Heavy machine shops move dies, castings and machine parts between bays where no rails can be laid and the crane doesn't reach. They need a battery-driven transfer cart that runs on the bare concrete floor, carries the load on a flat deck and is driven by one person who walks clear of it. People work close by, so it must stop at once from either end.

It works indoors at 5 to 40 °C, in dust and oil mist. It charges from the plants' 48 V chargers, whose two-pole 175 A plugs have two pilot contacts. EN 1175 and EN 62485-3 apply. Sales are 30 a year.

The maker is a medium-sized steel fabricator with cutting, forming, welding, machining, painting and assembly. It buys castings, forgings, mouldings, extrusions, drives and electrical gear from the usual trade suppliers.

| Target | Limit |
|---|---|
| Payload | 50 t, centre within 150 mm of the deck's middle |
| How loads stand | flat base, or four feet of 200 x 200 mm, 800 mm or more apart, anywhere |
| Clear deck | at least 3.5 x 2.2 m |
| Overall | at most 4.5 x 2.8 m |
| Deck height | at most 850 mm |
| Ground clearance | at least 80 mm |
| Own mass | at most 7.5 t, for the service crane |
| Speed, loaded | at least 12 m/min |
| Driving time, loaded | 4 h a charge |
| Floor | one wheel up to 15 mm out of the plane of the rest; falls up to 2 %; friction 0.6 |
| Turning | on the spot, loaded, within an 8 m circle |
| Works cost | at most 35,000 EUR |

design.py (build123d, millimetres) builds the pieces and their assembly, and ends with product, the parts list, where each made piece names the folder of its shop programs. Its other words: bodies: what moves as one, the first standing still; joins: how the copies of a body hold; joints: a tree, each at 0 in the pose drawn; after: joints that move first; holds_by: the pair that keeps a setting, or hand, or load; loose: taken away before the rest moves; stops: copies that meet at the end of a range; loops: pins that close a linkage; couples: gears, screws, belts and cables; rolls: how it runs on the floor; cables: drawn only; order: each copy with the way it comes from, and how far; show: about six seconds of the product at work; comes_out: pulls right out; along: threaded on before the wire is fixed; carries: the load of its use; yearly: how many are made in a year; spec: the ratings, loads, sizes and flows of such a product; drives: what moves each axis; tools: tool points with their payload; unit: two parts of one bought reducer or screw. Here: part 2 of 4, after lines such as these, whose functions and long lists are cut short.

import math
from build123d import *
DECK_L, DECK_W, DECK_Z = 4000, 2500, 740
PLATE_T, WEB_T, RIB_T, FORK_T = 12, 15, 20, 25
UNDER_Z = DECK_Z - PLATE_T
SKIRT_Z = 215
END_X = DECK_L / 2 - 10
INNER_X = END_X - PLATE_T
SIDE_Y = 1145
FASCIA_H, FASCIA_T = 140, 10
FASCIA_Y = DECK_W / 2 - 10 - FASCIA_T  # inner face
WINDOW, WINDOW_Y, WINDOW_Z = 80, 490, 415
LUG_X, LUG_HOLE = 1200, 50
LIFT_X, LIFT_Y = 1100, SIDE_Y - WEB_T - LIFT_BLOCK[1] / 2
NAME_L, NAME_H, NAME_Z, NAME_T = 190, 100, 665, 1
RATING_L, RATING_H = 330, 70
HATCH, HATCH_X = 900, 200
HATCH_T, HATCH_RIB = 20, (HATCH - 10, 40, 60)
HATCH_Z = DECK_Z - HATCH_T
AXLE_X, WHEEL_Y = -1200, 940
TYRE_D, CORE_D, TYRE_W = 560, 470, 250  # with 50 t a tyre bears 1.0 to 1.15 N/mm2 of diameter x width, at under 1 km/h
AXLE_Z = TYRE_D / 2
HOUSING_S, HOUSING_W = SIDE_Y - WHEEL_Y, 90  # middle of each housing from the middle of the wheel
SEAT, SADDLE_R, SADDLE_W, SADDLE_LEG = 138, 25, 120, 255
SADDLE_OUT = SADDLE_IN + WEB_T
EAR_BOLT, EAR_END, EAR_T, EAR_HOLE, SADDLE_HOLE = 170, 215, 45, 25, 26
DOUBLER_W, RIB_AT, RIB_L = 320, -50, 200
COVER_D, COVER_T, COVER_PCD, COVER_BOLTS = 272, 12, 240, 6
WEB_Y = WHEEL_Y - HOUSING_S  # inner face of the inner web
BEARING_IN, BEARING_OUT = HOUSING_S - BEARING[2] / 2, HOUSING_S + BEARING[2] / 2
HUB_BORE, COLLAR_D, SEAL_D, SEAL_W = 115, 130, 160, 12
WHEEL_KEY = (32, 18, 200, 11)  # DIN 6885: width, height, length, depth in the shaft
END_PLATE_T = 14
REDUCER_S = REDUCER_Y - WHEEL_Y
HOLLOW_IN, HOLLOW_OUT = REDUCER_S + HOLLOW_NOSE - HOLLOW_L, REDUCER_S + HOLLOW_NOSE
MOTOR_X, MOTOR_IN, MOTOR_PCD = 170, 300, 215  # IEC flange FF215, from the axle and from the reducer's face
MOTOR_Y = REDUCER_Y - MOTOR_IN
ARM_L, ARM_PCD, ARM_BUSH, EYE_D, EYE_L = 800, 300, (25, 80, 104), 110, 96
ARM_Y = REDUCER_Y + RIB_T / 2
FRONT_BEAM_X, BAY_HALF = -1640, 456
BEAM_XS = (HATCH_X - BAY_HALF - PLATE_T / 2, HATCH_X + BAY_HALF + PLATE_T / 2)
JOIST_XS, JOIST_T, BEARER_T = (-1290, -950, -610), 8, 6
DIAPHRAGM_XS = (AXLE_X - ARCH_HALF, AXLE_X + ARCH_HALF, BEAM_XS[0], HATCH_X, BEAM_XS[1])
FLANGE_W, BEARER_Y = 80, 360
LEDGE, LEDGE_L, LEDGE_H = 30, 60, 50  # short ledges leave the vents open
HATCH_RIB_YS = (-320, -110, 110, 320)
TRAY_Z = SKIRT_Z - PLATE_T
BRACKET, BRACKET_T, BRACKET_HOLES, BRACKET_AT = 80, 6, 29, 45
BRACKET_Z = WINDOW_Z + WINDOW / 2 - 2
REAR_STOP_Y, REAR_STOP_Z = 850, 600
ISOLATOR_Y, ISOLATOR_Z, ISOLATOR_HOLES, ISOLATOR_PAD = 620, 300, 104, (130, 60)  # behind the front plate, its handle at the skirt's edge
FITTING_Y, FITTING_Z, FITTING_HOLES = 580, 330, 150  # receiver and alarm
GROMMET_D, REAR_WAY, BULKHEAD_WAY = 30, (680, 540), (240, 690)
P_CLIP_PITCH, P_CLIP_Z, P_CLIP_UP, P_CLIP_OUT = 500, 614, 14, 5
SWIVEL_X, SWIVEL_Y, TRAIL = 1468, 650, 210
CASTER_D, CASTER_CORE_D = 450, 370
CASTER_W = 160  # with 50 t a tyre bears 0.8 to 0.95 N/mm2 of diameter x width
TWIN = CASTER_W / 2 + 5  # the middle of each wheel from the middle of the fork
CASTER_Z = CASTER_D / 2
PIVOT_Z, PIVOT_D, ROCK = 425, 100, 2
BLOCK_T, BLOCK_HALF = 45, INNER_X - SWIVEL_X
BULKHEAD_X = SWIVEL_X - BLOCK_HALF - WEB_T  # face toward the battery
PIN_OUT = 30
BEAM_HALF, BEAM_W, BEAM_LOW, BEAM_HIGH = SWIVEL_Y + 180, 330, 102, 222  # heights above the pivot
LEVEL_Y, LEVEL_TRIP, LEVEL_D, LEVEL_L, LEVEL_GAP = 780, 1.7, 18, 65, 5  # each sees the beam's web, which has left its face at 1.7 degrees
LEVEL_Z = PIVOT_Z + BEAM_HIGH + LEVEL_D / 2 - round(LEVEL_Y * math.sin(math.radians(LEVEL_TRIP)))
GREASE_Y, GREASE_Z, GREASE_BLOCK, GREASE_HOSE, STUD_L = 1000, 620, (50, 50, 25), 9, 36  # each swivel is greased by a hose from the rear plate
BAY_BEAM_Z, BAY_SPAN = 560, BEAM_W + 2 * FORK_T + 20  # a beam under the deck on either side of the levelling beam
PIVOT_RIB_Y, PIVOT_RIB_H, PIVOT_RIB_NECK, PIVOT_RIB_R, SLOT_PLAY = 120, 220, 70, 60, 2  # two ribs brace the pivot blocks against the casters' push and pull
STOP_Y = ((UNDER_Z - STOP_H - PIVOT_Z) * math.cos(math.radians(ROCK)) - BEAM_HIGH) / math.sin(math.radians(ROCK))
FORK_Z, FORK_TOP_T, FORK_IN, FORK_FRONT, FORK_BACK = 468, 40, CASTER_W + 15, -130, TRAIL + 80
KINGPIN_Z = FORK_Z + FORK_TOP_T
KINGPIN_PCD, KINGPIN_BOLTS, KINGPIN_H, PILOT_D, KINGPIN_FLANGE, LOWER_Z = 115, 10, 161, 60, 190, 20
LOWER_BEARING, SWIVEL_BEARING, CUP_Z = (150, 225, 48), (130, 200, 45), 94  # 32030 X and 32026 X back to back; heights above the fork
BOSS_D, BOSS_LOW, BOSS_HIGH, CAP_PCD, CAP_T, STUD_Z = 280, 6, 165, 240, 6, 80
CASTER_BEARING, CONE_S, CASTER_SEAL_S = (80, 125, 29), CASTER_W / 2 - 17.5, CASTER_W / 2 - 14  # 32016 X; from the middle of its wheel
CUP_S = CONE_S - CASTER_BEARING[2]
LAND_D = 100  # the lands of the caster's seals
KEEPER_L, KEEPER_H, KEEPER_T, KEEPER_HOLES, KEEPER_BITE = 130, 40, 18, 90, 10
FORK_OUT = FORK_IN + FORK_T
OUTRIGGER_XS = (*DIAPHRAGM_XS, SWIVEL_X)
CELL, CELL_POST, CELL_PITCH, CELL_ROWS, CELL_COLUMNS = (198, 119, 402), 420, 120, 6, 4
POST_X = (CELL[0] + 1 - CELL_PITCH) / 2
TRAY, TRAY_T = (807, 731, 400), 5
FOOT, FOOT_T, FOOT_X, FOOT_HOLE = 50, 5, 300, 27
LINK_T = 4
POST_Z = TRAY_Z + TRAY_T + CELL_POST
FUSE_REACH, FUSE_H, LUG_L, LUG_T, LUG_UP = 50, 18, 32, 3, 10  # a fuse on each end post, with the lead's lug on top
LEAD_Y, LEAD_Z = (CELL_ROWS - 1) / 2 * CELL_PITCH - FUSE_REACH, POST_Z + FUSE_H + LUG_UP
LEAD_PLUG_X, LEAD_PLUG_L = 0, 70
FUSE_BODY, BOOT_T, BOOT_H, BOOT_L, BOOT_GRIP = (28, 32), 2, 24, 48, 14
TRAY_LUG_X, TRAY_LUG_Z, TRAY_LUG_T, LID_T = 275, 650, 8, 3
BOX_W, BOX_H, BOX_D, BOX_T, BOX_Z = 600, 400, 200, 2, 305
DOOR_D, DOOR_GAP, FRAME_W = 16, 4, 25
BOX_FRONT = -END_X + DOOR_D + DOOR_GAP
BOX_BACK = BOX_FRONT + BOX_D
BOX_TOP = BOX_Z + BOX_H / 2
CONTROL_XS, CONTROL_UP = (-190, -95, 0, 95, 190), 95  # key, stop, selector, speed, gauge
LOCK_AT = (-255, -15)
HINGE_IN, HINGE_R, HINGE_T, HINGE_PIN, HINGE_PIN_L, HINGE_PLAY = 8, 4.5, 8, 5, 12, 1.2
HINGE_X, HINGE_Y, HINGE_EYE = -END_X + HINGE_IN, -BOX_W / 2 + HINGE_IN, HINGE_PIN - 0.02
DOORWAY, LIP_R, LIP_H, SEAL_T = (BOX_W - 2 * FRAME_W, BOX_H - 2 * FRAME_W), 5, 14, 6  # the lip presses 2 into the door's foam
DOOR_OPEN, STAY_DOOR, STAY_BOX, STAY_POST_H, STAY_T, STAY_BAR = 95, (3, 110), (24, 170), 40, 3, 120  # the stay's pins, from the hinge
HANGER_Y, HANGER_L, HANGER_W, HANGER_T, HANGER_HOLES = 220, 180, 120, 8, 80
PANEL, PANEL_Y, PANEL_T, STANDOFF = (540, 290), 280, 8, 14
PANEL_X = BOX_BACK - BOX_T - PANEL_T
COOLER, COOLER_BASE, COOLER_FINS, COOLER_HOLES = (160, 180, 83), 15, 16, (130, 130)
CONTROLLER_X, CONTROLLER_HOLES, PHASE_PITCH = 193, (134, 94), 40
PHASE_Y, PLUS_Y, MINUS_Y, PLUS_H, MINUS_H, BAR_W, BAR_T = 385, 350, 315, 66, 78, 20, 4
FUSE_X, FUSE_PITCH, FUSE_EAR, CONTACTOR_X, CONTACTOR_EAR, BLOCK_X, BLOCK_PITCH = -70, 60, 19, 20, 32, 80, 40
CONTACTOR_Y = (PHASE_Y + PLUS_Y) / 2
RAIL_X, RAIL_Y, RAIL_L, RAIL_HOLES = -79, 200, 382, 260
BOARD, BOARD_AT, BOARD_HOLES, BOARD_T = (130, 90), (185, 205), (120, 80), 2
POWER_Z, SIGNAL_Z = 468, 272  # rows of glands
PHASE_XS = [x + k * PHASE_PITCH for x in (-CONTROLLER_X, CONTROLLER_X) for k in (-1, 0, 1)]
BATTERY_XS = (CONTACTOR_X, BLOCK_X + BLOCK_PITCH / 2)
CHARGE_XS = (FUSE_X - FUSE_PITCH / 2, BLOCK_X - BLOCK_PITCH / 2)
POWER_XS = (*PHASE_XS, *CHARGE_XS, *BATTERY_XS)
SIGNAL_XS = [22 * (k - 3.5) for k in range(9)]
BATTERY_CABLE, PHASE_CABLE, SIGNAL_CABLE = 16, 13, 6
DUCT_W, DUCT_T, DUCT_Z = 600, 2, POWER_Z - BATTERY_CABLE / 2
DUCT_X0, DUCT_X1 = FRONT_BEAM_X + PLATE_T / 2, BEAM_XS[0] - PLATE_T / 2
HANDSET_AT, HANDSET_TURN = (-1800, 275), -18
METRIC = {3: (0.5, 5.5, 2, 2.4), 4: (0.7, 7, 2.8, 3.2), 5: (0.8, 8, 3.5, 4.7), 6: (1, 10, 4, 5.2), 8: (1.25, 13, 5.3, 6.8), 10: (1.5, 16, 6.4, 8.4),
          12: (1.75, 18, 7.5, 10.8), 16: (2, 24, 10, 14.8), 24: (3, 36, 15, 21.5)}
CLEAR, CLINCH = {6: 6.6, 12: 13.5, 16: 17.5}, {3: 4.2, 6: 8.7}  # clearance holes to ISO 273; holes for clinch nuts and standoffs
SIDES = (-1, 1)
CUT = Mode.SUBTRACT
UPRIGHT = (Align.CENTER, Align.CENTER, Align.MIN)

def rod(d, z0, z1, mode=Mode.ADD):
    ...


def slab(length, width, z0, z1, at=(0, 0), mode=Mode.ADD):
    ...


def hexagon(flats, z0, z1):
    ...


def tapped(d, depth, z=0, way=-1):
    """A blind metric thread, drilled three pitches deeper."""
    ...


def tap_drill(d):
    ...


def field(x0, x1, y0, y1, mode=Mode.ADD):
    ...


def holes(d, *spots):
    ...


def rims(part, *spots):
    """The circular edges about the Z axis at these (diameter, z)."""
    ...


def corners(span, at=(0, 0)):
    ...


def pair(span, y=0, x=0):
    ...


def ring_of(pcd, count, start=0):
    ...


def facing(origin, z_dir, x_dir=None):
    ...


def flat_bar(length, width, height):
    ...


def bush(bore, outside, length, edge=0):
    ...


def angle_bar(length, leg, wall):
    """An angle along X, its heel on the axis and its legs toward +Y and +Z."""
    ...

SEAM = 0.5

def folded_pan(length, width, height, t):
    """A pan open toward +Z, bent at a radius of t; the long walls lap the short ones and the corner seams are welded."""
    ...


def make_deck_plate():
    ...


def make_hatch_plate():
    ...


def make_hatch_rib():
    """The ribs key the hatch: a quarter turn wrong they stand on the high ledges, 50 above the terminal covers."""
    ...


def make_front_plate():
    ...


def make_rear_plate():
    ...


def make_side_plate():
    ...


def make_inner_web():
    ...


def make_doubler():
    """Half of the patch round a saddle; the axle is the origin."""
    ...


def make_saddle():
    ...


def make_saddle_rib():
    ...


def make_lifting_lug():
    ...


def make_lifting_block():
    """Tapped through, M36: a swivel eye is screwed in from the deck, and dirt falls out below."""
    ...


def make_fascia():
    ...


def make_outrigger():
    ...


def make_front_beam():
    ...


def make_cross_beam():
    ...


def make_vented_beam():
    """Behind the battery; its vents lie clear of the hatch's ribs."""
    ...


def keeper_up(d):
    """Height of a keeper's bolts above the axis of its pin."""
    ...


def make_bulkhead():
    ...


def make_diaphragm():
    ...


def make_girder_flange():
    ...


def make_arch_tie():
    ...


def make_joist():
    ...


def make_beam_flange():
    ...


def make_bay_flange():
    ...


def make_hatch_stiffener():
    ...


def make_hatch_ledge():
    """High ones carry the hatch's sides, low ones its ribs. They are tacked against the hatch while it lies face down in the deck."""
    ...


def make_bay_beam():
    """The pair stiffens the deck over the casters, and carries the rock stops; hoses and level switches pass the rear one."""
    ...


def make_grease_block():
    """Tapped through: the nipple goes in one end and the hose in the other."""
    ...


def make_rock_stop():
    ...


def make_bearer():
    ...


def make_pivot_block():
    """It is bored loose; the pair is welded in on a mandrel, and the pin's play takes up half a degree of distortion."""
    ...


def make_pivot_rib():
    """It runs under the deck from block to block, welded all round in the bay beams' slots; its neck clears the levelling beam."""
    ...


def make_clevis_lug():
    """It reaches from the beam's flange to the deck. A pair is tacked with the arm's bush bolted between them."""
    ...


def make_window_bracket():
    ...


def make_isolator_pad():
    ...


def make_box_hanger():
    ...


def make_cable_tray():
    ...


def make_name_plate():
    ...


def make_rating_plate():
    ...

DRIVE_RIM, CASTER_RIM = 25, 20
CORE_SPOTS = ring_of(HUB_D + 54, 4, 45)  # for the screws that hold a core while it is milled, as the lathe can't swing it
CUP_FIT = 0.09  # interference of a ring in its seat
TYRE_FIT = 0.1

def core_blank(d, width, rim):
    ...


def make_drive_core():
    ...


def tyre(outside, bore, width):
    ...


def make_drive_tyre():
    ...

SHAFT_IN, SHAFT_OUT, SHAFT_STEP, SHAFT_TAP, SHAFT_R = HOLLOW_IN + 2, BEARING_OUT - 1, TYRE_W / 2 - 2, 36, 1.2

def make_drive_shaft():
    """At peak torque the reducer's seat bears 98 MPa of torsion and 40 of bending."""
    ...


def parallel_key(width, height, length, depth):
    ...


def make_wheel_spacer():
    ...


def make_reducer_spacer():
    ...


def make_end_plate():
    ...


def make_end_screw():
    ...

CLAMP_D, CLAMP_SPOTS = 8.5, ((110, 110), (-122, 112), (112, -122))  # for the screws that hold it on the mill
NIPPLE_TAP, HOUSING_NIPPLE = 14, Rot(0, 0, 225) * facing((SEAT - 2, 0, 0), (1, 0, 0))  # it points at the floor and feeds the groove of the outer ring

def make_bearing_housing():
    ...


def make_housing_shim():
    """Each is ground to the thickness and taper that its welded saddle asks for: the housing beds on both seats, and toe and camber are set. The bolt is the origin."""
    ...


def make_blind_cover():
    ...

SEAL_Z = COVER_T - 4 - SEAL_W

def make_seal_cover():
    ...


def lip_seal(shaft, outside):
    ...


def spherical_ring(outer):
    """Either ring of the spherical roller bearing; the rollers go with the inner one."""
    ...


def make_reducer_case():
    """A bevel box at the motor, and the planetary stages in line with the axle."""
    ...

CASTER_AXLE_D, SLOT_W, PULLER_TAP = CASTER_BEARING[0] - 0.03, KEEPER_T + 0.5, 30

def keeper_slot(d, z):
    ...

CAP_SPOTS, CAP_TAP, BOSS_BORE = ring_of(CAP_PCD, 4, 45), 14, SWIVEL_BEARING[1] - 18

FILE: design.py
LOWER_TOP, LOWER_SEAT, SWIVEL_SEAT = LOWER_Z + LOWER_BEARING[2], LOWER_BEARING[1] - CUP_FIT, SWIVEL_BEARING[1] - CUP_FIT
BOSS_SPOTS = ring_of((BOSS_D + LOWER_BEARING[1]) / 2, 2, 90)  # for the screws that hold the beam while its seats are bored
BOSS_STUD = facing((BOSS_D / 2, 0, STUD_Z), (1, 0, 0))


def make_swivel_boss():
    with BuildPart() as boss:
        rod(BOSS_D, BOSS_LOW, BOSS_HIGH)
        rod(LOWER_SEAT, BOSS_LOW, LOWER_TOP, CUT)
        rod(LOWER_BEARING[1] - 20, BOSS_LOW, LOWER_TOP + 4, CUT)
        rod(BOSS_BORE, BOSS_LOW, BOSS_HIGH, CUT)
        rod(SWIVEL_SEAT, CUP_Z, BOSS_HIGH, CUT)
        chamfer(rims(boss, (BOSS_D, BOSS_LOW), (BOSS_D, BOSS_HIGH), (LOWER_SEAT, BOSS_LOW), (SWIVEL_SEAT, BOSS_HIGH)), 1)
        with Locations(*CAP_SPOTS):
            tapped(8, CAP_TAP, BOSS_HIGH)
        with Locations(*BOSS_SPOTS):
            rod(CLAMP_D, BOSS_LOW, BOSS_HIGH, CUT)
        with Locations(BOSS_STUD):  # the grease hose leaves by the open end of the beam
            tapped(12, NIPPLE_TAP)
            rod(tap_drill(12), -BOSS_D / 2, 0, CUT)
    return boss.part


def make_swivel_cap():
    with BuildPart() as cap:
        with BuildSketch():
            Circle(BOSS_D / 2 - 5)
            holes(9, *CAP_SPOTS)
        extrude(amount=CAP_T)
    return cap.part


KINGPIN_SPOTS, KINGPIN_TAP, LOWER_JOURNAL = ring_of(KINGPIN_PCD, KINGPIN_BOLTS), 28, LOWER_BEARING[0] - 0.02
NUT_Z, KINGPIN_NUT_H = CUP_Z + SWIVEL_BEARING[2], 21
RELIEF_Z, RELIEF_W, RELIEF_CUT, PILOT_L, WAIST_D = NUT_Z - 8, 4, 3, 10, 138
WAIST_Z, UPPER_JOURNAL = CUP_Z - 4, SWIVEL_BEARING[0] - 0.03  # the upper cone slides on its journal, and has 4 to go as the nut sets the pair


def make_kingpin():
    with BuildPart() as pin:
        rod(PILOT_D - 0.05, -PILOT_L, 0)
        rod(KINGPIN_FLANGE, 0, LOWER_Z)
        rod(LOWER_JOURNAL, 0, LOWER_TOP - 3)
        rod(WAIST_D, 0, WAIST_Z)
        rod(UPPER_JOURNAL, 0, RELIEF_Z)
        rod(SWIVEL_BEARING[0] - RELIEF_CUT, 0, KINGPIN_H)
        rod(UPPER_JOURNAL, RELIEF_Z + RELIEF_W, KINGPIN_H)  # M130 x 2
        fillet(rims(pin, (WAIST_D, LOWER_TOP - 3)), 4)
        fillet(rims(pin, (UPPER_JOURNAL, WAIST_Z), (LOWER_JOURNAL, LOWER_Z)), 2)
        chamfer(rims(pin, (PILOT_D - 0.05, -PILOT_L), (LOWER_JOURNAL, LOWER_TOP - 3), (KINGPIN_FLANGE, 0), (KINGPIN_FLANGE, LOWER_Z)), 1)
        chamfer(rims(pin, (UPPER_JOURNAL, KINGPIN_H)), 1.5)
        with Locations(*KINGPIN_SPOTS):
            tapped(16, KINGPIN_TAP, 0, 1)
    return pin.part


def shaft_nut(d, outside, height):
    with BuildPart() as nut:
        rod(outside, 0, height)
        rod(d, 0, height, CUT)
        with PolarLocations(outside / 2, 4):
            slab(8, 10, 0, height, mode=CUT)
    return nut.part


def make_fork_plate():
    with BuildPart() as plate:
        with BuildSketch():
            with Locations(((FORK_FRONT + FORK_BACK) / 2, 0)):
                RectangleRounded(FORK_BACK - FORK_FRONT + 30, 2 * FORK_OUT + 30, 20)
            holes(PILOT_D, (0, 0))
            holes(CLEAR[16], *KINGPIN_SPOTS)
        extrude(amount=FORK_TOP_T)
    return plate.part


TIE_H, LAND_FIT = 70, LAND_D - 0.2
LEG_SPOTS = pair(KEEPER_HOLES, keeper_up(LAND_D))


def make_fork_leg():
    """The wheel's axle is the origin. It is bored loose, and the pair is welded on a mandrel."""
    top, front, back = FORK_Z - CASTER_Z, FORK_FRONT - TRAIL, FORK_BACK - TRAIL
    with BuildPart() as leg:
        with BuildSketch() as outline:
            Polygon((front, top), (front, top - TIE_H), (-55, -85), (back, -85), (back, top), align=None)
            fillet(outline.vertices().group_by(Axis.Y)[0], 60)
            holes(LAND_D, (0, 0))
            holes(12, *LEG_SPOTS)
        extrude(amount=FORK_T)
    return leg.part


def make_fork_tie():
    return flat_bar(2 * FORK_IN, RIB_T, TIE_H)


CASTER_BORE, CASTER_SEAT = 112, CASTER_BEARING[1] - CUP_FIT


def make_caster_core():
    blank, half = core_blank(CASTER_CORE_D, CASTER_W, CASTER_RIM), CASTER_W / 2
    with BuildPart() as core:
        add(blank)
        rod(CASTER_BORE, -half, half, CUT)
        for s in SIDES:
            rod(CASTER_SEAT, s * CUP_S, s * half, CUT)
        chamfer(rims(core, *[(d, s * half) for d in (CASTER_SEAT, CASTER_CORE_D) for s in SIDES]), 2)
        with Locations(*CORE_SPOTS):
            rod(CLAMP_D, -half, half, CUT)
    return core.part


def make_caster_tyre():
    return tyre(CASTER_D, CASTER_CORE_D - TYRE_FIT, CASTER_W)


# The axle's nut draws sleeve, cones and spacer against the axle's own shoulder, so the play is set whatever the width of the welded fork.
STACK_S, AXLE_THREAD, AXLE_NUT_S, AXLE_NUT_H = TWIN + CONE_S, 75, FORK_OUT + 4, 15
AXLE_IN, AXLE_OUT, AXLE_RELIEF, GREASE_AT = -FORK_OUT - PIN_OUT, AXLE_NUT_S + AXLE_NUT_H + 4, AXLE_NUT_S - 7, TWIN + 20
GREASE_ENDS = ((AXLE_IN, 1), (AXLE_OUT, -1))


def grease_depth(end):
    return abs(end) - GREASE_AT + 4


def make_caster_axle():
    with BuildPart() as axle:
        rod(LAND_FIT, AXLE_IN, -STACK_S)
        rod(CASTER_AXLE_D, AXLE_IN, AXLE_RELIEF - 3)
        rod(AXLE_THREAD, AXLE_IN, AXLE_RELIEF)
        rod(AXLE_THREAD - RELIEF_CUT, AXLE_IN, AXLE_OUT)
        rod(AXLE_THREAD, AXLE_RELIEF + RELIEF_W, AXLE_OUT)  # M75 x 2
        fillet(rims(axle, (CASTER_AXLE_D, -STACK_S)), SHAFT_R)
        chamfer(rims(axle, (LAND_FIT, AXLE_IN), (LAND_FIT, -STACK_S), (AXLE_THREAD, AXLE_OUT)), 1.5)
        chamfer(rims(axle, (CASTER_AXLE_D, AXLE_RELIEF - 3)), 1)
        for end, way in GREASE_ENDS:
            tapped(12, NIPPLE_TAP, end, way)
            rod(tap_drill(12), end, end + way * grease_depth(end), CUT)
            with Locations(facing((0, 0, -way * GREASE_AT), (1, 0, 0))):
                rod(6, 0, CASTER_AXLE_D, CUT)
        keeper_slot(LAND_D, -FORK_OUT - KEEPER_T / 2)
    return axle.part


def make_caster_spacer():
    return bush(CASTER_BEARING[0] + 0.1, LAND_FIT, 2 * (TWIN - CONE_S), 1)


def make_caster_sleeve():
    return bush(CASTER_BEARING[0] + 0.1, LAND_FIT, AXLE_NUT_S - STACK_S, 1)


def make_grease_nipple():
    with BuildPart() as nipple:
        rod(12, -5.5, 0)
        hexagon(14, 0, 5)
        rod(5, 5, 10)
        with Locations((0, 0, 11)):
            Sphere(3.25)
    return nipple.part


def make_hose_stud():
    with BuildPart() as stud:
        rod(12, -8, 0)
        hexagon(14, 0, 6)
        rod(13, 6, STUD_L)
        rod(4, -8, STUD_L, CUT)
    return stud.part


def make_level_switch():
    """Its sensing face lies on z = 0."""
    with BuildPart() as switch:
        rod(LEVEL_D, 0, LEVEL_L - 10)
        rod(12, 0, LEVEL_L)
    return switch.part


# Battery.
def make_battery_tray():
    return folded_pan(*TRAY, TRAY_T)


def make_tray_foot():
    section = angle_bar(80, FOOT, FOOT_T)
    with BuildPart() as foot:
        add(section)
        with Locations((0, FOOT_HOLE)):
            rod(CLEAR[12], 0, FOOT_T, CUT)
    return foot.part


def make_tray_lug():
    """The crane's hook takes the eye, which is the origin."""
    with BuildPart() as lug:
        with BuildSketch():
            Circle(30)
            field(-30, 30, -130, 0)
            holes(30, (0, 0))
        extrude(amount=TRAY_LUG_T)
    return lug.part


LID_Z = POST_Z + LINK_T + METRIC[10][2]


def make_battery_lid():
    """It insulates the links from the hatch; the cells' valves breathe through it, and the two fuses stand in its windows under their covers."""
    with BuildPart() as lid:
        with BuildSketch():
            RectangleRounded(TRAY[0], TRAY[1] - 2, 6)
            holes(20, *[(x - HATCH_X, y) for x, y, way in CELL_SPOTS])
            with Locations(*[(POSTS[0][0] - HATCH_X, s * LEAD_Y) for s in SIDES]):
                RectangleRounded(34, 38, 3, mode=CUT)
        extrude(amount=LID_T)
    return lid.part


def make_cell():
    with BuildPart() as cell:
        slab(*CELL[:2], 0, CELL[2])
        chamfer(cell.edges().group_by(Axis.Z)[0], 5)
        rod(36, CELL[2], CELL_POST + 5)  # valve
        with Locations(*pair(2 * POST_X)):
            rod(26, CELL[2], CELL_POST)
            rod(10, CELL_POST - 22, CELL_POST, CUT)
    return cell.part


def copper_bar(xs, width, t, hole):
    with BuildPart() as bar:
        with BuildSketch():
            with Locations(((min(xs) + max(xs)) / 2, 0)):
                RectangleRounded(max(xs) - min(xs) + width, width, 4)
            holes(hole, *[(x, 0) for x in xs])
        extrude(amount=t)
    return bar.part


def make_cell_link():
    return copper_bar((0, CELL_PITCH), 25, LINK_T, 11)


def cable_lug(hole, barrel):
    """A crimped lug; its cable leaves toward +Y."""
    with BuildPart() as lug:
        rod(20, 0, LUG_T)
        slab(barrel, 16, 0, LUG_T, (0, 8))
        slab(barrel - 4, 5, 0, LUG_UP, (0, 16))
        with Locations(facing((0, 0, LUG_UP), (0, 1, 0))):
            rod(barrel, 15, LUG_L)
        rod(hole, 0, LUG_T, CUT)
    return lug.part


def make_battery_fuse():
    """Its foot is bolted on a post at the origin; the lead's lug is bolted on top of the sealed body."""
    with BuildPart() as fuse:
        rod(26, 0, LUG_T)
        slab(26, FUSE_REACH, 0, LUG_T, (0, FUSE_REACH / 2))
        slab(*FUSE_BODY, -6, FUSE_H, (0, FUSE_REACH))
        rod(10.5, 0, LUG_T, CUT)
        with Locations((0, FUSE_REACH)):
            rod(10, FUSE_H - 20, FUSE_H, CUT)
    return fuse.part


def make_terminal_cover():
    """It grips the fuse's body, and with the lid it shuts in the bolt, the lug and the lead's crimp. The lead leaves toward +Y."""
    length, width = FUSE_BODY
    lid = LID_Z + LID_T - POST_Z - FUSE_H
    with BuildPart() as cover:
        slab(width + 2 * BOOT_T, length + 2 * BOOT_T, -BOOT_GRIP, BOOT_H)
        slab(22 + 2 * BOOT_T, BOOT_L, lid, BOOT_H, (0, BOOT_L / 2))
        slab(width - 0.4, length - 0.4, -BOOT_GRIP, BOOT_H - BOOT_T, mode=CUT)
        slab(22, BOOT_L - BOOT_T, -BOOT_GRIP, BOOT_H - BOOT_T, (0, (BOOT_L - BOOT_T) / 2), CUT)
        slab(BATTERY_CABLE, BOOT_L, lid, LUG_UP, (0, BOOT_L), CUT)
        with Locations(facing((0, 0, LUG_UP), (0, 1, 0))):
            rod(BATTERY_CABLE, 0, BOOT_L, CUT)
    return cover.part


LEAD_PLUG_H = 2 * (LEAD_Z - LID_Z - LID_T)


def lead_plug(male):
    """Either half of a battery plug, along x; it lies on the lid with its mouth at the origin."""
    with BuildPart() as half:
        slab(LEAD_PLUG_L, 32, -LEAD_PLUG_H / 2, LEAD_PLUG_H / 2, (LEAD_PLUG_L / 2, 0))
        fillet(half.edges().filter_by(Axis.X), 4)
        with Locations(facing((0, 0, 0), (1, 0, 0))):
            if male:
                rod(20, -30, 0)
            else:
                rod(20.1, 0, 31, CUT)
    return half.part


ISOLATOR_D, ISOLATOR_ENTRIES = 70, pair(40, 30)


def make_isolator():
    """It lies on z = 0 with y upward from its screws; the handle hangs below."""
    with BuildPart() as switch:
        slab(ISOLATOR_HOLES + 20, 30, 0, EAR_H)
        slab(84, 110, 0, ISOLATOR_D, (0, 10))
        chamfer(switch.edges().group_by(Axis.Z)[-1], 3)
        with Locations(*ISOLATOR_ENTRIES):
            rod(28, ISOLATOR_D, ISOLATOR_D + 15)
        with Locations(facing((0, -45, ISOLATOR_D / 2), (0, -1, 0))):
            rod(40, 0, 16)
            slab(64, 14, 16, 38)
        with Locations(*pair(ISOLATOR_HOLES)):
            rod(CLEAR[6], 0, EAR_H, CUT)
    return switch.part


def make_p_clip():
    """It lies on z = 0 with its screw at the origin; the cable runs along x."""
    with BuildPart() as clip:
        slab(12, P_CLIP_UP + 6, 0, 1.6, (0, 3 - P_CLIP_UP / 2))
        with Locations(facing((0, -P_CLIP_UP, P_CLIP_OUT), (1, 0, 0))):
            rod(2 * P_CLIP_OUT - 0.2, -6, 6)
            rod(SIGNAL_CABLE, -6, 6, CUT)
        rod(5.3, 0, 2, CUT)
    return clip.part


def make_grommet():
    with BuildPart() as grommet:
        rod(GROMMET_D + 0.6, -WEB_T, 0)
        rod(GROMMET_D + 8, 0, 3)
        rod(20, -WEB_T, 3, CUT)
    return grommet.part


def make_eye_bolt():
    """It lifts the hatch, and is unscrewed by hand before the deck is loaded."""
    with BuildPart() as eye:
        rod(12, -20, 0)
        rod(30, 0, 8)
        with Locations(facing((0, 0, 26), (0, 1, 0))):
            Torus(21, 6)
    return eye.part


# Control box: x to the right as seen from the front, y up, z toward the viewer.
PANEL_SPOTS = [spot for s in SIDES for spot in corners(COOLER_HOLES, (s * CONTROLLER_X, PLUS_Y))]
HANGER_X = BOX_BACK - BOX_D / 2


def make_control_box():
    pan = folded_pan(BOX_W, BOX_H, BOX_D - BOX_T, BOX_T)
    with BuildPart() as box:
        add(pan)
        for d, spots in ((25.5, [(x, POWER_Z) for x in POWER_XS]), (12.5, [(x, SIGNAL_Z) for x in SIGNAL_XS]), (CLEAR[6], PANEL_SPOTS)):
            with Locations(*[(x, y - BOX_Z) for x, y in spots]):
                rod(d, 0, BOX_T, CUT)
        with Locations(*[facing((x, BOX_H / 2, z), (0, 1, 0)) for x, z in corners((2 * HANGER_Y, HANGER_HOLES), (0, BOX_BACK - HANGER_X))]):
            rod(CLINCH[6], -BOX_T, 0, CUT)
    return box.part


def make_box_frame():
    with BuildPart() as frame:
        with BuildSketch():
            Rectangle(BOX_W, BOX_H)
            RectangleRounded(*DOORWAY, LIP_R, mode=CUT)
        extrude(amount=BOX_T)
    return frame.part


def make_door():
    """Its face lies on z = 0 and its rim points to +Z, so x runs to the left."""
    pan = folded_pan(BOX_W, BOX_H, DOOR_D, BOX_T)
    with BuildPart() as door:
        add(pan)
        for d, x, y in [*[(22.5, x, CONTROL_UP) for x in CONTROL_XS[:4]], (52.5, CONTROL_XS[4], CONTROL_UP), (19.5, *LOCK_AT)]:
            with Locations((-x, y)):
                rod(d, 0, BOX_T, CUT)
        with Locations(facing((HINGE_Y, 0, HINGE_IN), (0, 1, 0))):
            rod(HINGE_PIN + 0.2, -BOX_H / 2, BOX_H / 2, CUT)
    return door.part


def make_seal_lip():
    """A strip bent round the frame's opening, butt welded at the bottom."""
    with BuildPart() as lip:
        with BuildSketch():
            RectangleRounded(DOORWAY[0] + 2 * BOX_T, DOORWAY[1] + 2 * BOX_T, LIP_R + BOX_T)
            RectangleRounded(*DOORWAY, LIP_R, mode=CUT)
            field(-SEAM / 2, SEAM / 2, -BOX_H, 0, CUT)
        extrude(amount=LIP_H)
    return lip.part


def make_door_seal():
    with BuildPart() as seal:
        with BuildSketch():
            RectangleRounded(DOORWAY[0] + 12, DOORWAY[1] + 12, 11)
            RectangleRounded(DOORWAY[0] - 8, DOORWAY[1] - 8, 2, mode=CUT)
        extrude(amount=SEAL_T)
    return seal.part


STAY_SHUT = Vector(*STAY_BOX) - Vector(*STAY_DOOR)
STAY_L = (Vector(*STAY_BOX) - Vector(*STAY_DOOR).rotate(Axis.Z, DOOR_OPEN)).length
STAY_PIN, STAY_LUG_T, STAY_TAP, STAY_Z = 8, 10, 12, BOX_Z - BOX_H / 2 + BOX_T + STAY_POST_H


def make_door_stay():
    """The end of its slot stops the door before the hinges bind."""
    with BuildPart() as stay:
        with BuildSketch():
            with Locations((STAY_L / 2, 0)):
                SlotCenterToCenter(STAY_L, 16)
            holes(STAY_PIN + 0.3, (0, 0))
            with Locations(((40 + STAY_L - 0.15) / 2, 0)):
                SlotCenterToCenter(STAY_L - 0.15 - 40, STAY_PIN + 0.3, mode=CUT)
        extrude(amount=STAY_T)
    return stay.part


def make_stay_lug():
    with BuildPart() as lug:
        slab(STAY_BAR, 2 * (STAY_DOOR[0] + HINGE_IN - BOX_T), 0, STAY_LUG_T)
        rod(6, 0, STAY_LUG_T, CUT)
    return lug.part


def make_stay_post():
    with BuildPart() as post:
        slab(STAY_BAR, 2 * (HINGE_X + STAY_BOX[0] - BOX_FRONT - BOX_T), 0, STAY_POST_H)
        tapped(6, STAY_TAP, STAY_POST_H)
    return post.part


def make_stay_screw():
    with BuildPart() as screw:
        rod(6, -9, 0)
        rod(STAY_PIN, 0, 4)
        rod(13, 4, 7.1)
        slab(13, 1.6, 5.5, 8, mode=CUT)
    return screw.part


def make_hinge_lug():
    """Cranked, so that the door's rim swings in behind it."""
    with BuildPart() as lug:
        with BuildSketch():
            Circle(HINGE_R)
            field(-HINGE_R, HINGE_R, 0, 24)
            field(0, BOX_FRONT - HINGE_X, 14, 24)
            holes(HINGE_EYE, (0, 0))
        extrude(amount=HINGE_T)
    return lug.part


CAM_Z, CAM_T = -(DOOR_D + DOOR_GAP + BOX_T), 5


def make_lock_body():
    with BuildPart() as body:
        rod(28, 0, 4)
        chamfer(rims(body, (28, 4)), 1.5)
        rod(19, CAM_Z + 2.1, 0)
        rod(12.1, CAM_Z, 4, CUT)
        rod(17.1, 0, 4, CUT)
    return body.part


def make_lock_spindle():
    with BuildPart() as spindle:
        rod(17, 0.05, 4)
        rod(12, CAM_Z, 1)
        rod(16, CAM_Z, CAM_Z + 2)
        slab(8, 8, CAM_Z - CAM_T + 0.2, CAM_Z)
        slab(2, 9, 1.5, 4, mode=CUT)
        rod(5, CAM_Z - CAM_T, CAM_Z + 9, CUT)
    return spindle.part


def make_lock_cam():
    with BuildPart() as cam:
        with BuildSketch():
            with Locations((-12, 0)):
                SlotOverall(44, 20)
            Rectangle(8.2, 8.2, mode=CUT)
        extrude(amount=CAM_T)
        for s in SIDES:  # ramps that draw the door onto its seal
            with BuildSketch(Plane.YZ.offset(-10)):
                Polygon((s * 2, CAM_T), (s * 10, CAM_T), (s * 10, 0.5), align=None)
            extrude(amount=-30, mode=CUT)
    return cam.part


def ring_nut(d, flats, height):
    with BuildPart() as nut:
        hexagon(flats, 0, height)
        rod(d, 0, height, CUT)
    return nut.part


def operator(kind):
    """The head of a 22 mm panel switch; it bears on z = 0."""
    with BuildPart() as head:
        rod(22, -18, 0)
        rod(29, 0, 12)
        chamfer(rims(head, (29, 12)), 1.5)
        if kind == "key":
            slab(2, 8, 12, 22)
            with Locations(facing((0, 0, 32), (1, 0, 0))):
                rod(24, -1, 1)
                rod(5, -1.5, 1.5)
            with Locations(facing((1, -22, 36), (1, 0, 0))):  # the spare key hangs on it
                rod(24, 0, 2)
                slab(30, 8, 0, 2, (-22, 0))
        elif kind == "stop":
            rod(20, 12, 22)
            rod(40, 22, 34)
            fillet(rims(head, (40, 34)), 7)
        elif kind == "selector":
            rod(23, 12, 16)
            slab(7, 26, 14, 28)
        else:
            rod(38, 3, 26)
            chamfer(rims(head, (38, 26)), 2)
            rod(21, -BLOCK_DEPTH, -18)  # the potentiometer and its terminals
    return head.part


def make_legend_plate():
    with BuildPart() as plate:
        with BuildSketch():
            with Locations((0, 9)):
                RectangleRounded(32, 50, 4)
            holes(22.3, (0, 0))
        extrude(amount=1)
    return plate.part


BLOCK_DEPTH = 45


def make_contact_block():
    with BuildPart() as block:
        rod(32, -18, 0)
        slab(30, 40, -BLOCK_DEPTH, -18)
        rod(22, -18, 0, CUT)
    return block.part


def make_battery_gauge():
    with BuildPart() as gauge:
        rod(58, 0, 6)
        chamfer(rims(gauge, (58, 6)), 2)
        rod(52, -BLOCK_DEPTH, 0)
        rod(46, 4, 6, CUT)
        slab(30, 8, 3, 4, (0, 6), CUT)
    return gauge.part


CONTROLLER_SPOTS = [spot for s in SIDES for spot in corners(CONTROLLER_HOLES, (s * CONTROLLER_X, PLUS_Y))]
GEAR_SPOTS = [*[(x, y + s * FUSE_EAR) for x, y in ((FUSE_X, PHASE_Y), (BLOCK_X, MINUS_Y)) for s in SIDES], *pair(2 * CONTACTOR_EAR, CONTACTOR_Y, CONTACTOR_X)]
RAIL_SPOTS = pair(RAIL_HOLES, RAIL_Y, RAIL_X)
BOARD_SPOTS = corners(BOARD_HOLES, BOARD_AT)
EAR_H = 6


def make_mounting_plate():
    with BuildPart() as plate:
        with BuildSketch():
            with Locations((0, PANEL_Y)):
                RectangleRounded(*PANEL, 5)
            with Locations(((SIGNAL_XS[0] + SIGNAL_XS[-1]) / 2, SIGNAL_Z)):
                SlotCenterToCenter(SIGNAL_XS[-1] - SIGNAL_XS[0], 28, mode=CUT)
            holes(CLEAR[6], *PANEL_SPOTS)
            holes(5, *CONTROLLER_SPOTS, *GEAR_SPOTS, *RAIL_SPOTS)
            holes(CLINCH[3], *BOARD_SPOTS)
        extrude(amount=PANEL_T)
    return plate.part


def make_heat_sink():
    width, height, depth = COOLER
    with BuildPart() as sink:
        slab(width, height, 0, COOLER_BASE)
        with GridLocations((width - 2.5) / (COOLER_FINS - 1), 0, COOLER_FINS, 1):
            slab(2.5, height, 0, depth)
        with Locations(*corners(COOLER_HOLES)):
            rod(6, 0, COOLER_BASE - 2, CUT)
    return sink.part


def switchgear(base, body, height, fixings, studs):
    """A unit on a flange with screw holes, and M8 terminal posts (x, y, height)."""
    with BuildPart() as unit:
        slab(*base, 0, EAR_H)
        slab(*body, 0, height)
        chamfer(unit.edges().group_by(Axis.Z)[-1], 2)
        with Locations(*fixings):
            rod(5.5, 0, EAR_H, CUT)
        for x, y, top in studs:
            with Locations((x, y)):
                rod(18, height - 2, top)
                rod(8, top - 16, top, CUT)
    return unit.part


CONTROLLER_STUDS = [*[(k * PHASE_PITCH, PHASE_Y - PLUS_Y, PLUS_H) for k in (-1, 0, 1)], (0, 0, PLUS_H), (0, MINUS_Y - PLUS_Y, MINUS_H)]
FUSE_STUDS = [(x, 0, PLUS_H) for x, _ in pair(FUSE_PITCH)]
CONTACTOR_STUDS = [(0, y - CONTACTOR_Y, PLUS_H) for y in (PHASE_Y, PLUS_Y)]
MINUS_STUDS = [(x, 0, MINUS_H) for x, _ in pair(BLOCK_PITCH)]
PLUG_AT = (35, -64, 30)


def make_motor_controller():
    unit = switchgear((148, 108), (118, 108), 58, corners(CONTROLLER_HOLES), CONTROLLER_STUDS)
    with BuildPart() as controller:
        add(unit)
        slab(36, 20, PLUG_AT[2] - 9, PLUG_AT[2] + 9, (PLUG_AT[0], PLUG_AT[1] + 10))  # keyed signal plug
    return controller.part


def make_charging_fuse():
    return switchgear((84, 50), (84, 24), 60, [(0, -FUSE_EAR), (0, FUSE_EAR)], FUSE_STUDS)


def make_contactor():
    return switchgear((76, 20), (50, 62), 58, pair(2 * CONTACTOR_EAR), CONTACTOR_STUDS)


def make_negative_block():
    return switchgear((62, 50), (62, 24), 70, [(0, -FUSE_EAR), (0, FUSE_EAR)], MINUS_STUDS)


def make_plus_bar():
    return copper_bar((-CONTROLLER_X, CONTACTOR_X, CONTROLLER_X), BAR_W, BAR_T, 9)


def make_minus_bar():
    return copper_bar((-CONTROLLER_X, CHARGE_XS[1], BATTERY_XS[1], CONTROLLER_X), BAR_W, BAR_T, 9)


def make_fuse_bar():
    return copper_bar((FUSE_X + FUSE_PITCH / 2, CONTACTOR_X), BAR_W, BAR_T, 9)


def make_mounting_rail():
    """TS35 x 7.5 to EN 60715."""
    with BuildPart() as rail:
        slab(RAIL_L, 27, 0, 7.5)
        slab(RAIL_L, 35, 6.5, 7.5)
        slab(RAIL_L, 25, 1, 7.5, mode=CUT)
        with Locations(*pair(RAIL_HOLES)):
            rod(5.5, 0, 1, CUT)
    return rail.part


def rail_unit(width, height, depth, poles):
    """A unit that clips on TS35, with a row of screw terminals above and below its front."""
    with BuildPart() as unit:
        slab(width, height, 3, depth - 14)
        slab(width, height - 30, 3, depth)
        slab(width, 29, 3, 7.5, mode=CUT)
        slab(width, 35.1, 6.45, 7.5, mode=CUT)
        with GridLocations(width / poles, height - 15, poles, 2):
            rod(4.5, depth - 18, depth, CUT)
    return unit.part


def make_interlock_board():
    with BuildPart() as board:
        with BuildSketch():
            Rectangle(*BOARD)
            holes(3.2, *corners(BOARD_HOLES))
        extrude(amount=BOARD_T)
    return board.part


def gland(d, flats, length, cable, thread):
    with BuildPart() as body:
        rod(d, -thread, 0)
        hexagon(flats, 0, 3.5)
        rod(d, 0, 6)
        rod(flats + 1.8, 5.5, length)
        chamfer(rims(body, (flats + 1.8, length)), 2.4)
        rod(cable + 0.5, -thread, length, CUT)
    return body.part


# Fittings outside the box.
def window_unit(width, height, front, back):
    """It hangs under a window bracket, y = 0 at the end plate's inner face."""
    with BuildPart() as unit:
        slab(width, back - front, -height, 0, (0, (front + back) / 2))
        fillet(unit.edges().filter_by(Axis.Y), 3)
        with Locations(*pair(BRACKET_HOLES, BRACKET_AT)):
            rod(5.5, -height, 0, CUT)
    return unit.part


# Each window holds a sensor below, and above it the charging socket or a flasher.
UNIT_W, SOCKET_H, SENSOR_H, UNIT_FACE, UNIT_BACK = 56, 24, 30, 2 - PLATE_T, 75
STACK_H = SOCKET_H + SENSOR_H


def make_charging_socket():
    unit = window_unit(UNIT_W, SOCKET_H, UNIT_FACE, UNIT_BACK)
    with BuildPart() as socket:
        add(unit)
        with Locations(*pair(26, -PLATE_T)):
            slab(18, 50, 6 - SOCKET_H, -6, mode=CUT)
        with Locations(*[facing((0, UNIT_FACE, z), (0, 1, 0)) for z, _ in pair(7, x=-SOCKET_H / 2)]):
            rod(4, 0, 20, CUT)  # pilot contacts, which the charger's plug bridges
    return socket.part


def make_obstacle_sensor():
    """Two fields of 120 degrees cover the cart's whole width from 0.45 m ahead."""
    return window_unit(UNIT_W, SENSOR_H, UNIT_FACE, UNIT_BACK)


def make_flasher():
    return window_unit(UNIT_W, SOCKET_H, UNIT_FACE, UNIT_BACK)


STOP_FACE = 14


def make_stop_station():
    return window_unit(UNIT_W, STACK_H, STOP_FACE, UNIT_BACK)


def make_stop_mushroom():
    with BuildPart() as head:
        rod(29, 0, 12)
        rod(20, 12, 22)
        rod(40, 22, 34)
        fillet(rims(head, (40, 34)), 7)
    return head.part


def make_receiver():
    with BuildPart() as receiver:
        slab(FITTING_HOLES + 20, 40, 0, EAR_H)
        slab(124, 80, 0, 60)
        with Locations(facing((40, -40, 48), (0, -1, 0))):
            rod(10, 0, 160)  # the aerial reaches out under the skirt
        with Locations(*pair(FITTING_HOLES)):
            rod(CLEAR[6], 0, EAR_H, CUT)
    return receiver.part

def make_alarm():
    with BuildPart() as alarm:
        slab(FITTING_HOLES + 20, 40, 0, EAR_H)
        rod(110, 0, 50)
        with Locations((0, 0, 50)):  # horn
            Cone(30, 50, 60, align=UPRIGHT)
            Cone(27, 47, 60, align=UPRIGHT, mode=CUT)
        with Locations(*pair(FITTING_HOLES)):
            rod(CLEAR[6], 0, EAR_H, CUT)
    return alarm.part


HANDSET_H = 42


def make_handset():
    with BuildPart() as handset:
        slab(150, 48, 2, HANDSET_H)
        with Locations(*pair(136)):
            slab(28, 56, 0, HANDSET_H + 4)
        fillet(handset.edges().filter_by(Axis.X), 5)
        with Locations(facing((0, 0, 20), (1, 0, 0))):
            rod(14, 80, 112)  # aerial
            rod(10, -100, -80)  # strap eye
    return handset.part


def make_handset_keypad():
    with BuildPart() as keypad:
        slab(76, 36, 0, 1.5, (14, 0))
        with Locations((14, 0)), GridLocations(19, 18, 4, 2):
            rod(13, 0, 5)
    return keypad.part


def make_handset_stop():
    with BuildPart() as button:
        rod(12, 0, 5)
        rod(24, 5, 11)
        fillet(rims(button, (24, 11)), 3)
    return button.part


# Standard fasteners.
def hex_bolt(d, length):
    with BuildPart() as bolt:
        hexagon(METRIC[d][1], 0, METRIC[d][2])
        rod(d, -length, 0)
    return bolt.part


def hex_nut(d):
    return ring_nut(d, METRIC[d][1], METRIC[d][3])


def lock_nut(d):
    with BuildPart() as nut:
        hexagon(METRIC[d][1], 0, METRIC[d][3])
        rod(METRIC[d][1] - 2.2, 0, 1.2 * d - 0.1)
        rod(d, 0, 1.2 * d, CUT)
    return nut.part


def make_weld_nut():
    return ring_nut(12, 19, 10)


def pan_screw(d, length):
    head, height = {3: (5.6, 2.4), 5: (9.5, 3.7), 6: (12, 4.6)}[d]
    with BuildPart() as screw:
        rod(head, 0, height)
        fillet(rims(screw, (head, height)), height / 2)
        rod(d, -length, 0)
    return screw.part


def make_clinch_nut():
    with BuildPart() as nut:
        rod(11, 0, 4)
        rod(CLINCH[6], -0.9, 0)
        rod(6, -0.9, 4, CUT)
    return nut.part


def dowel(d, length):
    with BuildPart() as pin:
        rod(d, 0, length)
        chamfer(pin.edges().filter_by(GeomType.CIRCLE), d / 10)
    return pin.part


# Places.
FLIP = Rot(180, 0, 0)


def lengthwise(y, t, x=0, z=0, way=1):
    """For a plate that stands along the cart with its middle at y."""
    return facing((x, y + way * t / 2, z), (0, -way, 0), (way, 0, 0))


def crosswise(x, t, y=0, z=0, way=1):
    return facing((x - way * t / 2, y, z), (way, 0, 0), (0, way, 0))


def hung(x, y, turn=0, z=UNDER_Z):
    """For a bar that hangs under the deck."""
    return Pos(x, y, z) * Rot(0, 0, turn) * FLIP


def axle(s, out=0, way=1):
    return facing((AXLE_X, s * (WHEEL_Y + out), AXLE_Z), (0, s * way, 0))


def saddle_at(s, h):
    return facing((AXLE_X, s * (WHEEL_Y + h * HOUSING_S), AXLE_Z), (0, -1, 0), (1, 0, 1))


def rib_at(s, h, way):
    """Square to a saddle's leg, against the doubler outside or the web inside."""
    foot = SIDE_Y + PLATE_T if h > 0 else WEB_Y
    return facing((AXLE_X, s * foot, AXLE_Z), (-s * h, 0, s * h * way), (way, 0, 1)) * Pos(SADDLE_OUT, 0, s * h * way * RIB_AT - PLATE_T / 2)


def cover_at(s, h, way):
    return axle(s, h * HOUSING_S + way * HOUSING_W / 2, way)


def motor_at(s, along=0, down=1):
    """With down = s the terminal box looks outward on either side."""
    return facing((AXLE_X + MOTOR_X + along, s * MOTOR_Y, AXLE_Z), (1, 0, 0), (0, 0, -down))


def swivel(s, up=0):
    return Pos(SWIVEL_X, s * SWIVEL_Y, KINGPIN_Z + up)


def caster(s, out=0, way=1):
    """Along a caster's axle, with x upward."""
    return facing((SWIVEL_X + TRAIL, s * (SWIVEL_Y + out), CASTER_Z), (0, s * way, 0), (0, 0, 1))


def pivot(out=0, way=1):
    return facing((SWIVEL_X + out, 0, PIVOT_Z), (way, 0, 0), (0, 0, 1))


def front(x, across=0, up=0):
    """Facing the control end."""
    return facing((x, -across, up), (-1, 0, 0), (0, -1, 0))


def panel(x, y, z=0):
    return front(PANEL_X - z, x, y)


def door(x, y, z=0):
    return front(-END_X - z, x, BOX_Z + y)


def window(end, y, z=WINDOW_Z):
    return Pos(end * INNER_X, y, z + BRACKET_Z - WINDOW_Z) * Rot(0, 0, 90 * end)


HOUSINGS = [(s, h) for s in SIDES for h in SIDES]
SEALED = [(s, h, way) for s in SIDES for h, way in ((-1, -1), (-1, 1), (1, -1))]
COVERS = [(s, h, way) for s, h in HOUSINGS for way in SIDES]
EARS = (facing((-EAR_BOLT, 0, 0), (0, 1, 0)), facing((0, -EAR_BOLT, 0), (1, 0, 0)))
SHIMS = (facing((-EAR_BOLT, SEAT, 0), (0, 1, 0), (1, 0, 0)), facing((SEAT, -EAR_BOLT, 0), (1, 0, 0), (0, 1, 0)))
WINDOWS = [window(end, s * WINDOW_Y) for end in SIDES for s in SIDES]
REAR_STOP = window(1, REAR_STOP_Y, REAR_STOP_Z)
ISOLATOR = facing((-INNER_X, ISOLATOR_Y, ISOLATOR_Z), (1, 0, 0))
BAY_BEAM_XS = [x for x, _ in pair(BAY_SPAN + RIB_T, x=SWIVEL_X)]
LEVEL_SWITCHES = [facing((SWIVEL_X + BEAM_W / 2 + FORK_T + LEVEL_GAP, s * LEVEL_Y, LEVEL_Z), (1, 0, 0)) for s in SIDES]
GREASE_BLOCKS = [facing((INNER_X, s * GREASE_Y, GREASE_Z), (-1, 0, 0)) for s in SIDES]
HOSE_STUDS = [*[swivel(s) * Rot(0, 0, 90 * s) * BOSS_STUD for s in SIDES], *[place * Pos(0, 0, GREASE_BLOCK[2]) for place in GREASE_BLOCKS]]
LEDGES = [*[hung(HATCH_X + x, s * (BAY_HALF - LEDGE / 2), 0, HATCH_Z) for s in SIDES for x in HATCH_RIB_YS],
          *[hung(HATCH_X + s * (BAY_HALF - LEDGE / 2), y, 90, HATCH_Z - HATCH_RIB[2]) for s in SIDES for y in HATCH_RIB_YS]]
KEEPERS = (crosswise(BULKHEAD_X - KEEPER_T / 2, KEEPER_T, z=PIVOT_Z + keeper_up(PIVOT_D), way=-1),
           *[lengthwise(s * (SWIVEL_Y - FORK_OUT - KEEPER_T / 2), KEEPER_T, SWIVEL_X + TRAIL, CASTER_Z + keeper_up(LAND_D), s) for s in SIDES])
TWINS = [(s, h * TWIN) for s, h in HOUSINGS]
TWIN_ENDS = [(s, out, h) for s, out in TWINS for h in SIDES]
P_CLIPS = [facing((BAY_BEAM_XS[1] + RIB_T / 2, y, P_CLIP_Z), (1, 0, 0)) for y, _ in pair(P_CLIP_PITCH)]
STAY_PINS = [Pos(HINGE_X + x, HINGE_Y + y, STAY_Z) for x, y in (STAY_DOOR, STAY_BOX)]
CELL_SPOTS = [(HATCH_X + (-1) ** row * ((CELL_COLUMNS - 1) / 2 - k) * (CELL[0] + 1), ((CELL_ROWS - 1) / 2 - row) * CELL_PITCH, (-1) ** row)
              for row in range(CELL_ROWS) for k in range(CELL_COLUMNS)]
POSTS = [(x + way * s * POST_X, y) for x, y, way in CELL_SPOTS for s in (1, -1)]  # in the order of the chain, plus first
LINKS = [Pos(*a, POST_Z) * Rot(0, 0, math.degrees(math.atan2(b[1] - a[1], b[0] - a[0]))) for a, b in zip(POSTS[1:-1:2], POSTS[2::2])]
FEET = [(HATCH_X + i * FOOT_X, s) for s in SIDES for i in SIDES]
FUSES = [Pos(*POSTS[0], POST_Z) * Rot(0, 0, 180), Pos(*POSTS[-1], POST_Z)]
POST_LUGS = [Pos(POSTS[0][0], s * LEAD_Y, POST_Z + FUSE_H) * Rot(0, 0, 90) for s in (1, -1)]
LEAD_PLUGS = [Pos(LEAD_PLUG_X, s * LEAD_Y, LEAD_Z) for s in (1, -1)]
HANDSET = Pos(*HANDSET_AT, DECK_Z) * Rot(0, 0, HANDSET_TURN)
PHASE_LUGS = [*[(x, PHASE_Y, PLUS_H) for x in PHASE_XS], (CHARGE_XS[0], PHASE_Y, PLUS_H), (CHARGE_XS[1], MINUS_Y, MINUS_H + BAR_T)]
BATTERY_LUGS = [(BATTERY_XS[0], PHASE_Y, PLUS_H + BAR_T), (BATTERY_XS[1], MINUS_Y, MINUS_H + BAR_T)]
BAR_BOLTS = [*[(x, PLUS_Y, PLUS_H) for x in (-CONTROLLER_X, CONTACTOR_X, CONTROLLER_X)], *[(s * CONTROLLER_X, MINUS_Y, MINUS_H) for s in SIDES], (FUSE_X + FUSE_PITCH / 2, PHASE_Y, PLUS_H)]
HANGER_SPOTS = corners((HANGER_HOLES, 2 * HANGER_Y), (HANGER_X, 0))
GROMMETS = [*[(BEAM_XS[0] + PLATE_T / 2, s * LEAD_Y, LEAD_Z) for s in SIDES], *[(x + PLATE_T / 2, *REAR_WAY) for x in BEAM_XS], (BULKHEAD_X + WEB_T, *BULKHEAD_WAY),
            *[(x + RIB_T / 2, *BULKHEAD_WAY) for x in BAY_BEAM_XS], *[(BAY_BEAM_XS[1] + RIB_T / 2, s * GREASE_Y, GREASE_Z) for s in SIDES]]
FITTINGS = [front(FRONT_BEAM_X - PLATE_T / 2, s * FITTING_Y, FITTING_Z) for s in SIDES]
HINGE_Z = BOX_H / 2 - BOX_T - HINGE_PLAY / 2


def copies(piece, places):
    return [place * piece for place in places]


if __name__ == "__main__":
    deck, across = Pos(0, 0, UNDER_Z), Rot(0, 0, 90)
    beam_x = (FRONT_BEAM_X, *BEAM_XS)
    assembly = Compound(children=[
        deck * make_deck_plate(),  # Deck plate-1
        crosswise(-END_X + PLATE_T / 2, PLATE_T) * make_front_plate(),  # Front plate-1
        crosswise(END_X - PLATE_T / 2, PLATE_T) * make_rear_plate(),  # Rear plate-1
        *copies(make_side_plate(), [lengthwise(s * (SIDE_Y - WEB_T / 2), WEB_T) for s in SIDES]),  # Side plate
        *copies(make_inner_web(), [lengthwise(s * (WEB_Y + WEB_T / 2), WEB_T) for s in SIDES]),  # Inner web
        *copies(make_saddle(), [saddle_at(s, h) for s, h in HOUSINGS]),  # Saddle
        *copies(make_doubler(), [lengthwise(s * (y + PLATE_T / 2), PLATE_T, AXLE_X, AXLE_Z, way) for y in (SIDE_Y, WEB_Y + WEB_T) for s in SIDES for way in SIDES]),  # Doubler
        *copies(make_arch_tie(), [hung(AXLE_X, s * WHEEL_Y, 90) for s in SIDES]),  # Arch tie
        *copies(make_saddle_rib(), [rib_at(*at) for at in COVERS]),  # Saddle rib
        *copies(make_lifting_lug(), [crosswise(i * LUG_X, RIB_T, s * SIDE_Y, way=s) for s in SIDES for i in SIDES]),  # Lifting lug
        *copies(make_lifting_block(), [hung(i * LIFT_X, s * LIFT_Y) for s in SIDES for i in SIDES]),  # Lifting block
        *copies(make_outrigger(), [hung(x, s * (SIDE_Y + FASCIA_Y) / 2, 90) for s in SIDES for x in OUTRIGGER_XS]),  # Outrigger
        *copies(make_fascia(), [hung(0, s * (FASCIA_Y + FASCIA_T / 2)) for s in SIDES]),  # Fascia
        crosswise(FRONT_BEAM_X, PLATE_T) * make_front_beam(),  # Front beam-1
        crosswise(BEAM_XS[0], PLATE_T) * make_cross_beam(),  # Cross beam-1
        crosswise(BEAM_XS[1], PLATE_T) * make_vented_beam(),  # Vented beam-1
        crosswise(BULKHEAD_X + WEB_T / 2, WEB_T) * make_bulkhead(),  # Bulkhead-1
        *copies(make_joist(), [facing((x - 30, 0, UNDER_Z - 70), (1, 0, 0)) for x in JOIST_XS]),  # Joist
        *copies(make_diaphragm(), [crosswise(x, PLATE_T, s * WHEEL_Y) for s in SIDES for x in DIAPHRAGM_XS]),  # Diaphragm
        *copies(make_girder_flange(), [Pos(0, s * WHEEL_Y, SKIRT_Z) for s in SIDES]),  # Girder flange
        *copies(make_beam_flange(), [hung(x, 0, 90, SKIRT_Z) for x in beam_x]),  # Beam flange
        *copies(make_bay_flange(), [Pos(SWIVEL_X + s * (BLOCK_HALF - 20), 0, SKIRT_Z) * across for s in SIDES]),  # Bay flange
        *copies(make_hatch_stiffener(), [hung(HATCH_X, s * (BAY_HALF + RIB_T / 2)) for s in SIDES]),  # Hatch stiffener
        *copies(make_hatch_ledge(), LEDGES),  # Hatch ledge
        *copies(make_bay_beam(), [crosswise(x, RIB_T) for x in BAY_BEAM_XS]),  # Bay beam
        *copies(make_grease_block(), GREASE_BLOCKS),  # Grease block
        *copies(make_rock_stop(), [hung(SWIVEL_X, s * (STOP_Y - FORK_T / 2)) for s in SIDES]),  # Rock stop
        *copies(make_pivot_block(), [crosswise(SWIVEL_X + s * (BLOCK_HALF - BLOCK_T / 2), BLOCK_T, z=PIVOT_Z) for s in SIDES]),  # Pivot block
        *copies(make_pivot_rib(), [lengthwise(s * PIVOT_RIB_Y, FORK_T, SWIVEL_X) for s in SIDES]),  # Pivot rib
        *copies(make_bearer(), [hung(HATCH_X, s * BEARER_Y, 90 + 90 * s, TRAY_Z) for s in SIDES]),  # Bearer
        *copies(make_clevis_lug(), [lengthwise(s * (ARM_Y + h * (ARM_BUSH[2] + WEB_T) / 2), WEB_T, AXLE_X + ARM_L, AXLE_Z, -1) for s, h in HOUSINGS]),  # Clevis lug
        *copies(make_window_bracket(), [*WINDOWS, REAR_STOP]),  # Window bracket
        ISOLATOR * make_isolator_pad(),  # Isolator pad-1
        *copies(make_box_hanger(), [Pos(HANGER_X, s * HANGER_Y, BOX_TOP) * across for s in SIDES]),  # Box hanger
        hung((DUCT_X0 + DUCT_X1) / 2, 0, z=DUCT_Z) * make_cable_tray(),  # Cable tray-1
        *copies(make_name_plate(), [lengthwise(s * (FASCIA_Y + FASCIA_T + NAME_T / 2), NAME_T, NAME_L / 2 - END_X, NAME_Z) for s in SIDES]),  # Name plate
        lengthwise(FASCIA_Y + FASCIA_T + NAME_T / 2, NAME_T, INNER_X - RATING_L / 2, NAME_Z) * make_rating_plate(),  # Rating plate-1
        Pos(HATCH_X, 0, HATCH_Z) * make_hatch_plate(),  # Hatch plate-1
        *copies(make_hatch_rib(), [hung(HATCH_X, y, z=HATCH_Z) for y in HATCH_RIB_YS]),  # Hatch rib
        Pos(HATCH_X, 0, DECK_Z) * make_eye_bolt(),  # Eye bolt-1

        *copies(make_drive_shaft(), [axle(s) for s in SIDES]),  # Drive shaft
        *copies(make_drive_core(), [axle(s) for s in SIDES]),  # Drive core
        *copies(make_drive_tyre(), [axle(s) for s in SIDES]),  # Drive tyre
        *copies(parallel_key(*WHEEL_KEY), [axle(s) * facing((HUB_BORE / 2 - WHEEL_KEY[3], 0, 0), (1, 0, 0), (0, 0, 1)) for s in SIDES]),  # Wheel key
        *copies(make_wheel_spacer(), [axle(s, TYRE_W / 2) for s in SIDES]),  # Wheel spacer
        *copies(make_reducer_spacer(), [axle(s, HOLLOW_OUT) for s in SIDES]),  # Reducer spacer
        *copies(make_end_plate(), [axle(s, BEARING_OUT) for s in SIDES]),  # Shaft end plate
        *copies(make_end_screw(), [axle(s, BEARING_OUT + END_PLATE_T - 1) for s in SIDES]),  # End screw, thread lock
        *copies(make_bearing_housing(), [saddle_at(s, h) for s, h in HOUSINGS]),  # Bearing housing
        *copies(spherical_ring(True), [axle(s, h * HOUSING_S) for s, h in HOUSINGS]),  # Wheel bearing outer ring
        *copies(spherical_ring(False), [axle(s, h * HOUSING_S) for s, h in HOUSINGS]),  # Wheel bearing inner ring
        *copies(make_blind_cover(), [cover_at(s, 1, 1) for s in SIDES]),  # Blind cover
        *copies(make_seal_cover(), [cover_at(*at) for at in SEALED]),  # Seal cover
        *copies(lip_seal(COLLAR_D, SEAL_D), [cover_at(*at) * Pos(0, 0, SEAL_Z) for at in SEALED]),  # Shaft seal
        *copies(hex_bolt(12, 30), [cover_at(*at) * Pos(*spot, COVER_T) for at in COVERS for spot in ring_of(COVER_PCD, COVER_BOLTS)]),  # Cover bolt
        *copies(make_housing_shim(), [saddle_at(*at) * shim for at in HOUSINGS for shim in SHIMS]),  # Housing shim
        *copies(hex_bolt(24, 100), [saddle_at(*at) * ear * Pos(0, 0, SEAT - EAR_T) * FLIP for at in HOUSINGS for ear in EARS]),  # Housing bolt
        *copies(bush(25, 44, 4), [saddle_at(*at) * ear * Pos(0, 0, SADDLE_OUT) for at in HOUSINGS for ear in EARS]),  # Housing washer
        *copies(hex_nut(24), [saddle_at(*at) * ear * Pos(0, 0, SADDLE_OUT + 4) for at in HOUSINGS for ear in EARS]),  # Housing nut
        *copies(make_reducer_case(), [axle(s, REDUCER_S) for s in SIDES]),  # Reducer case
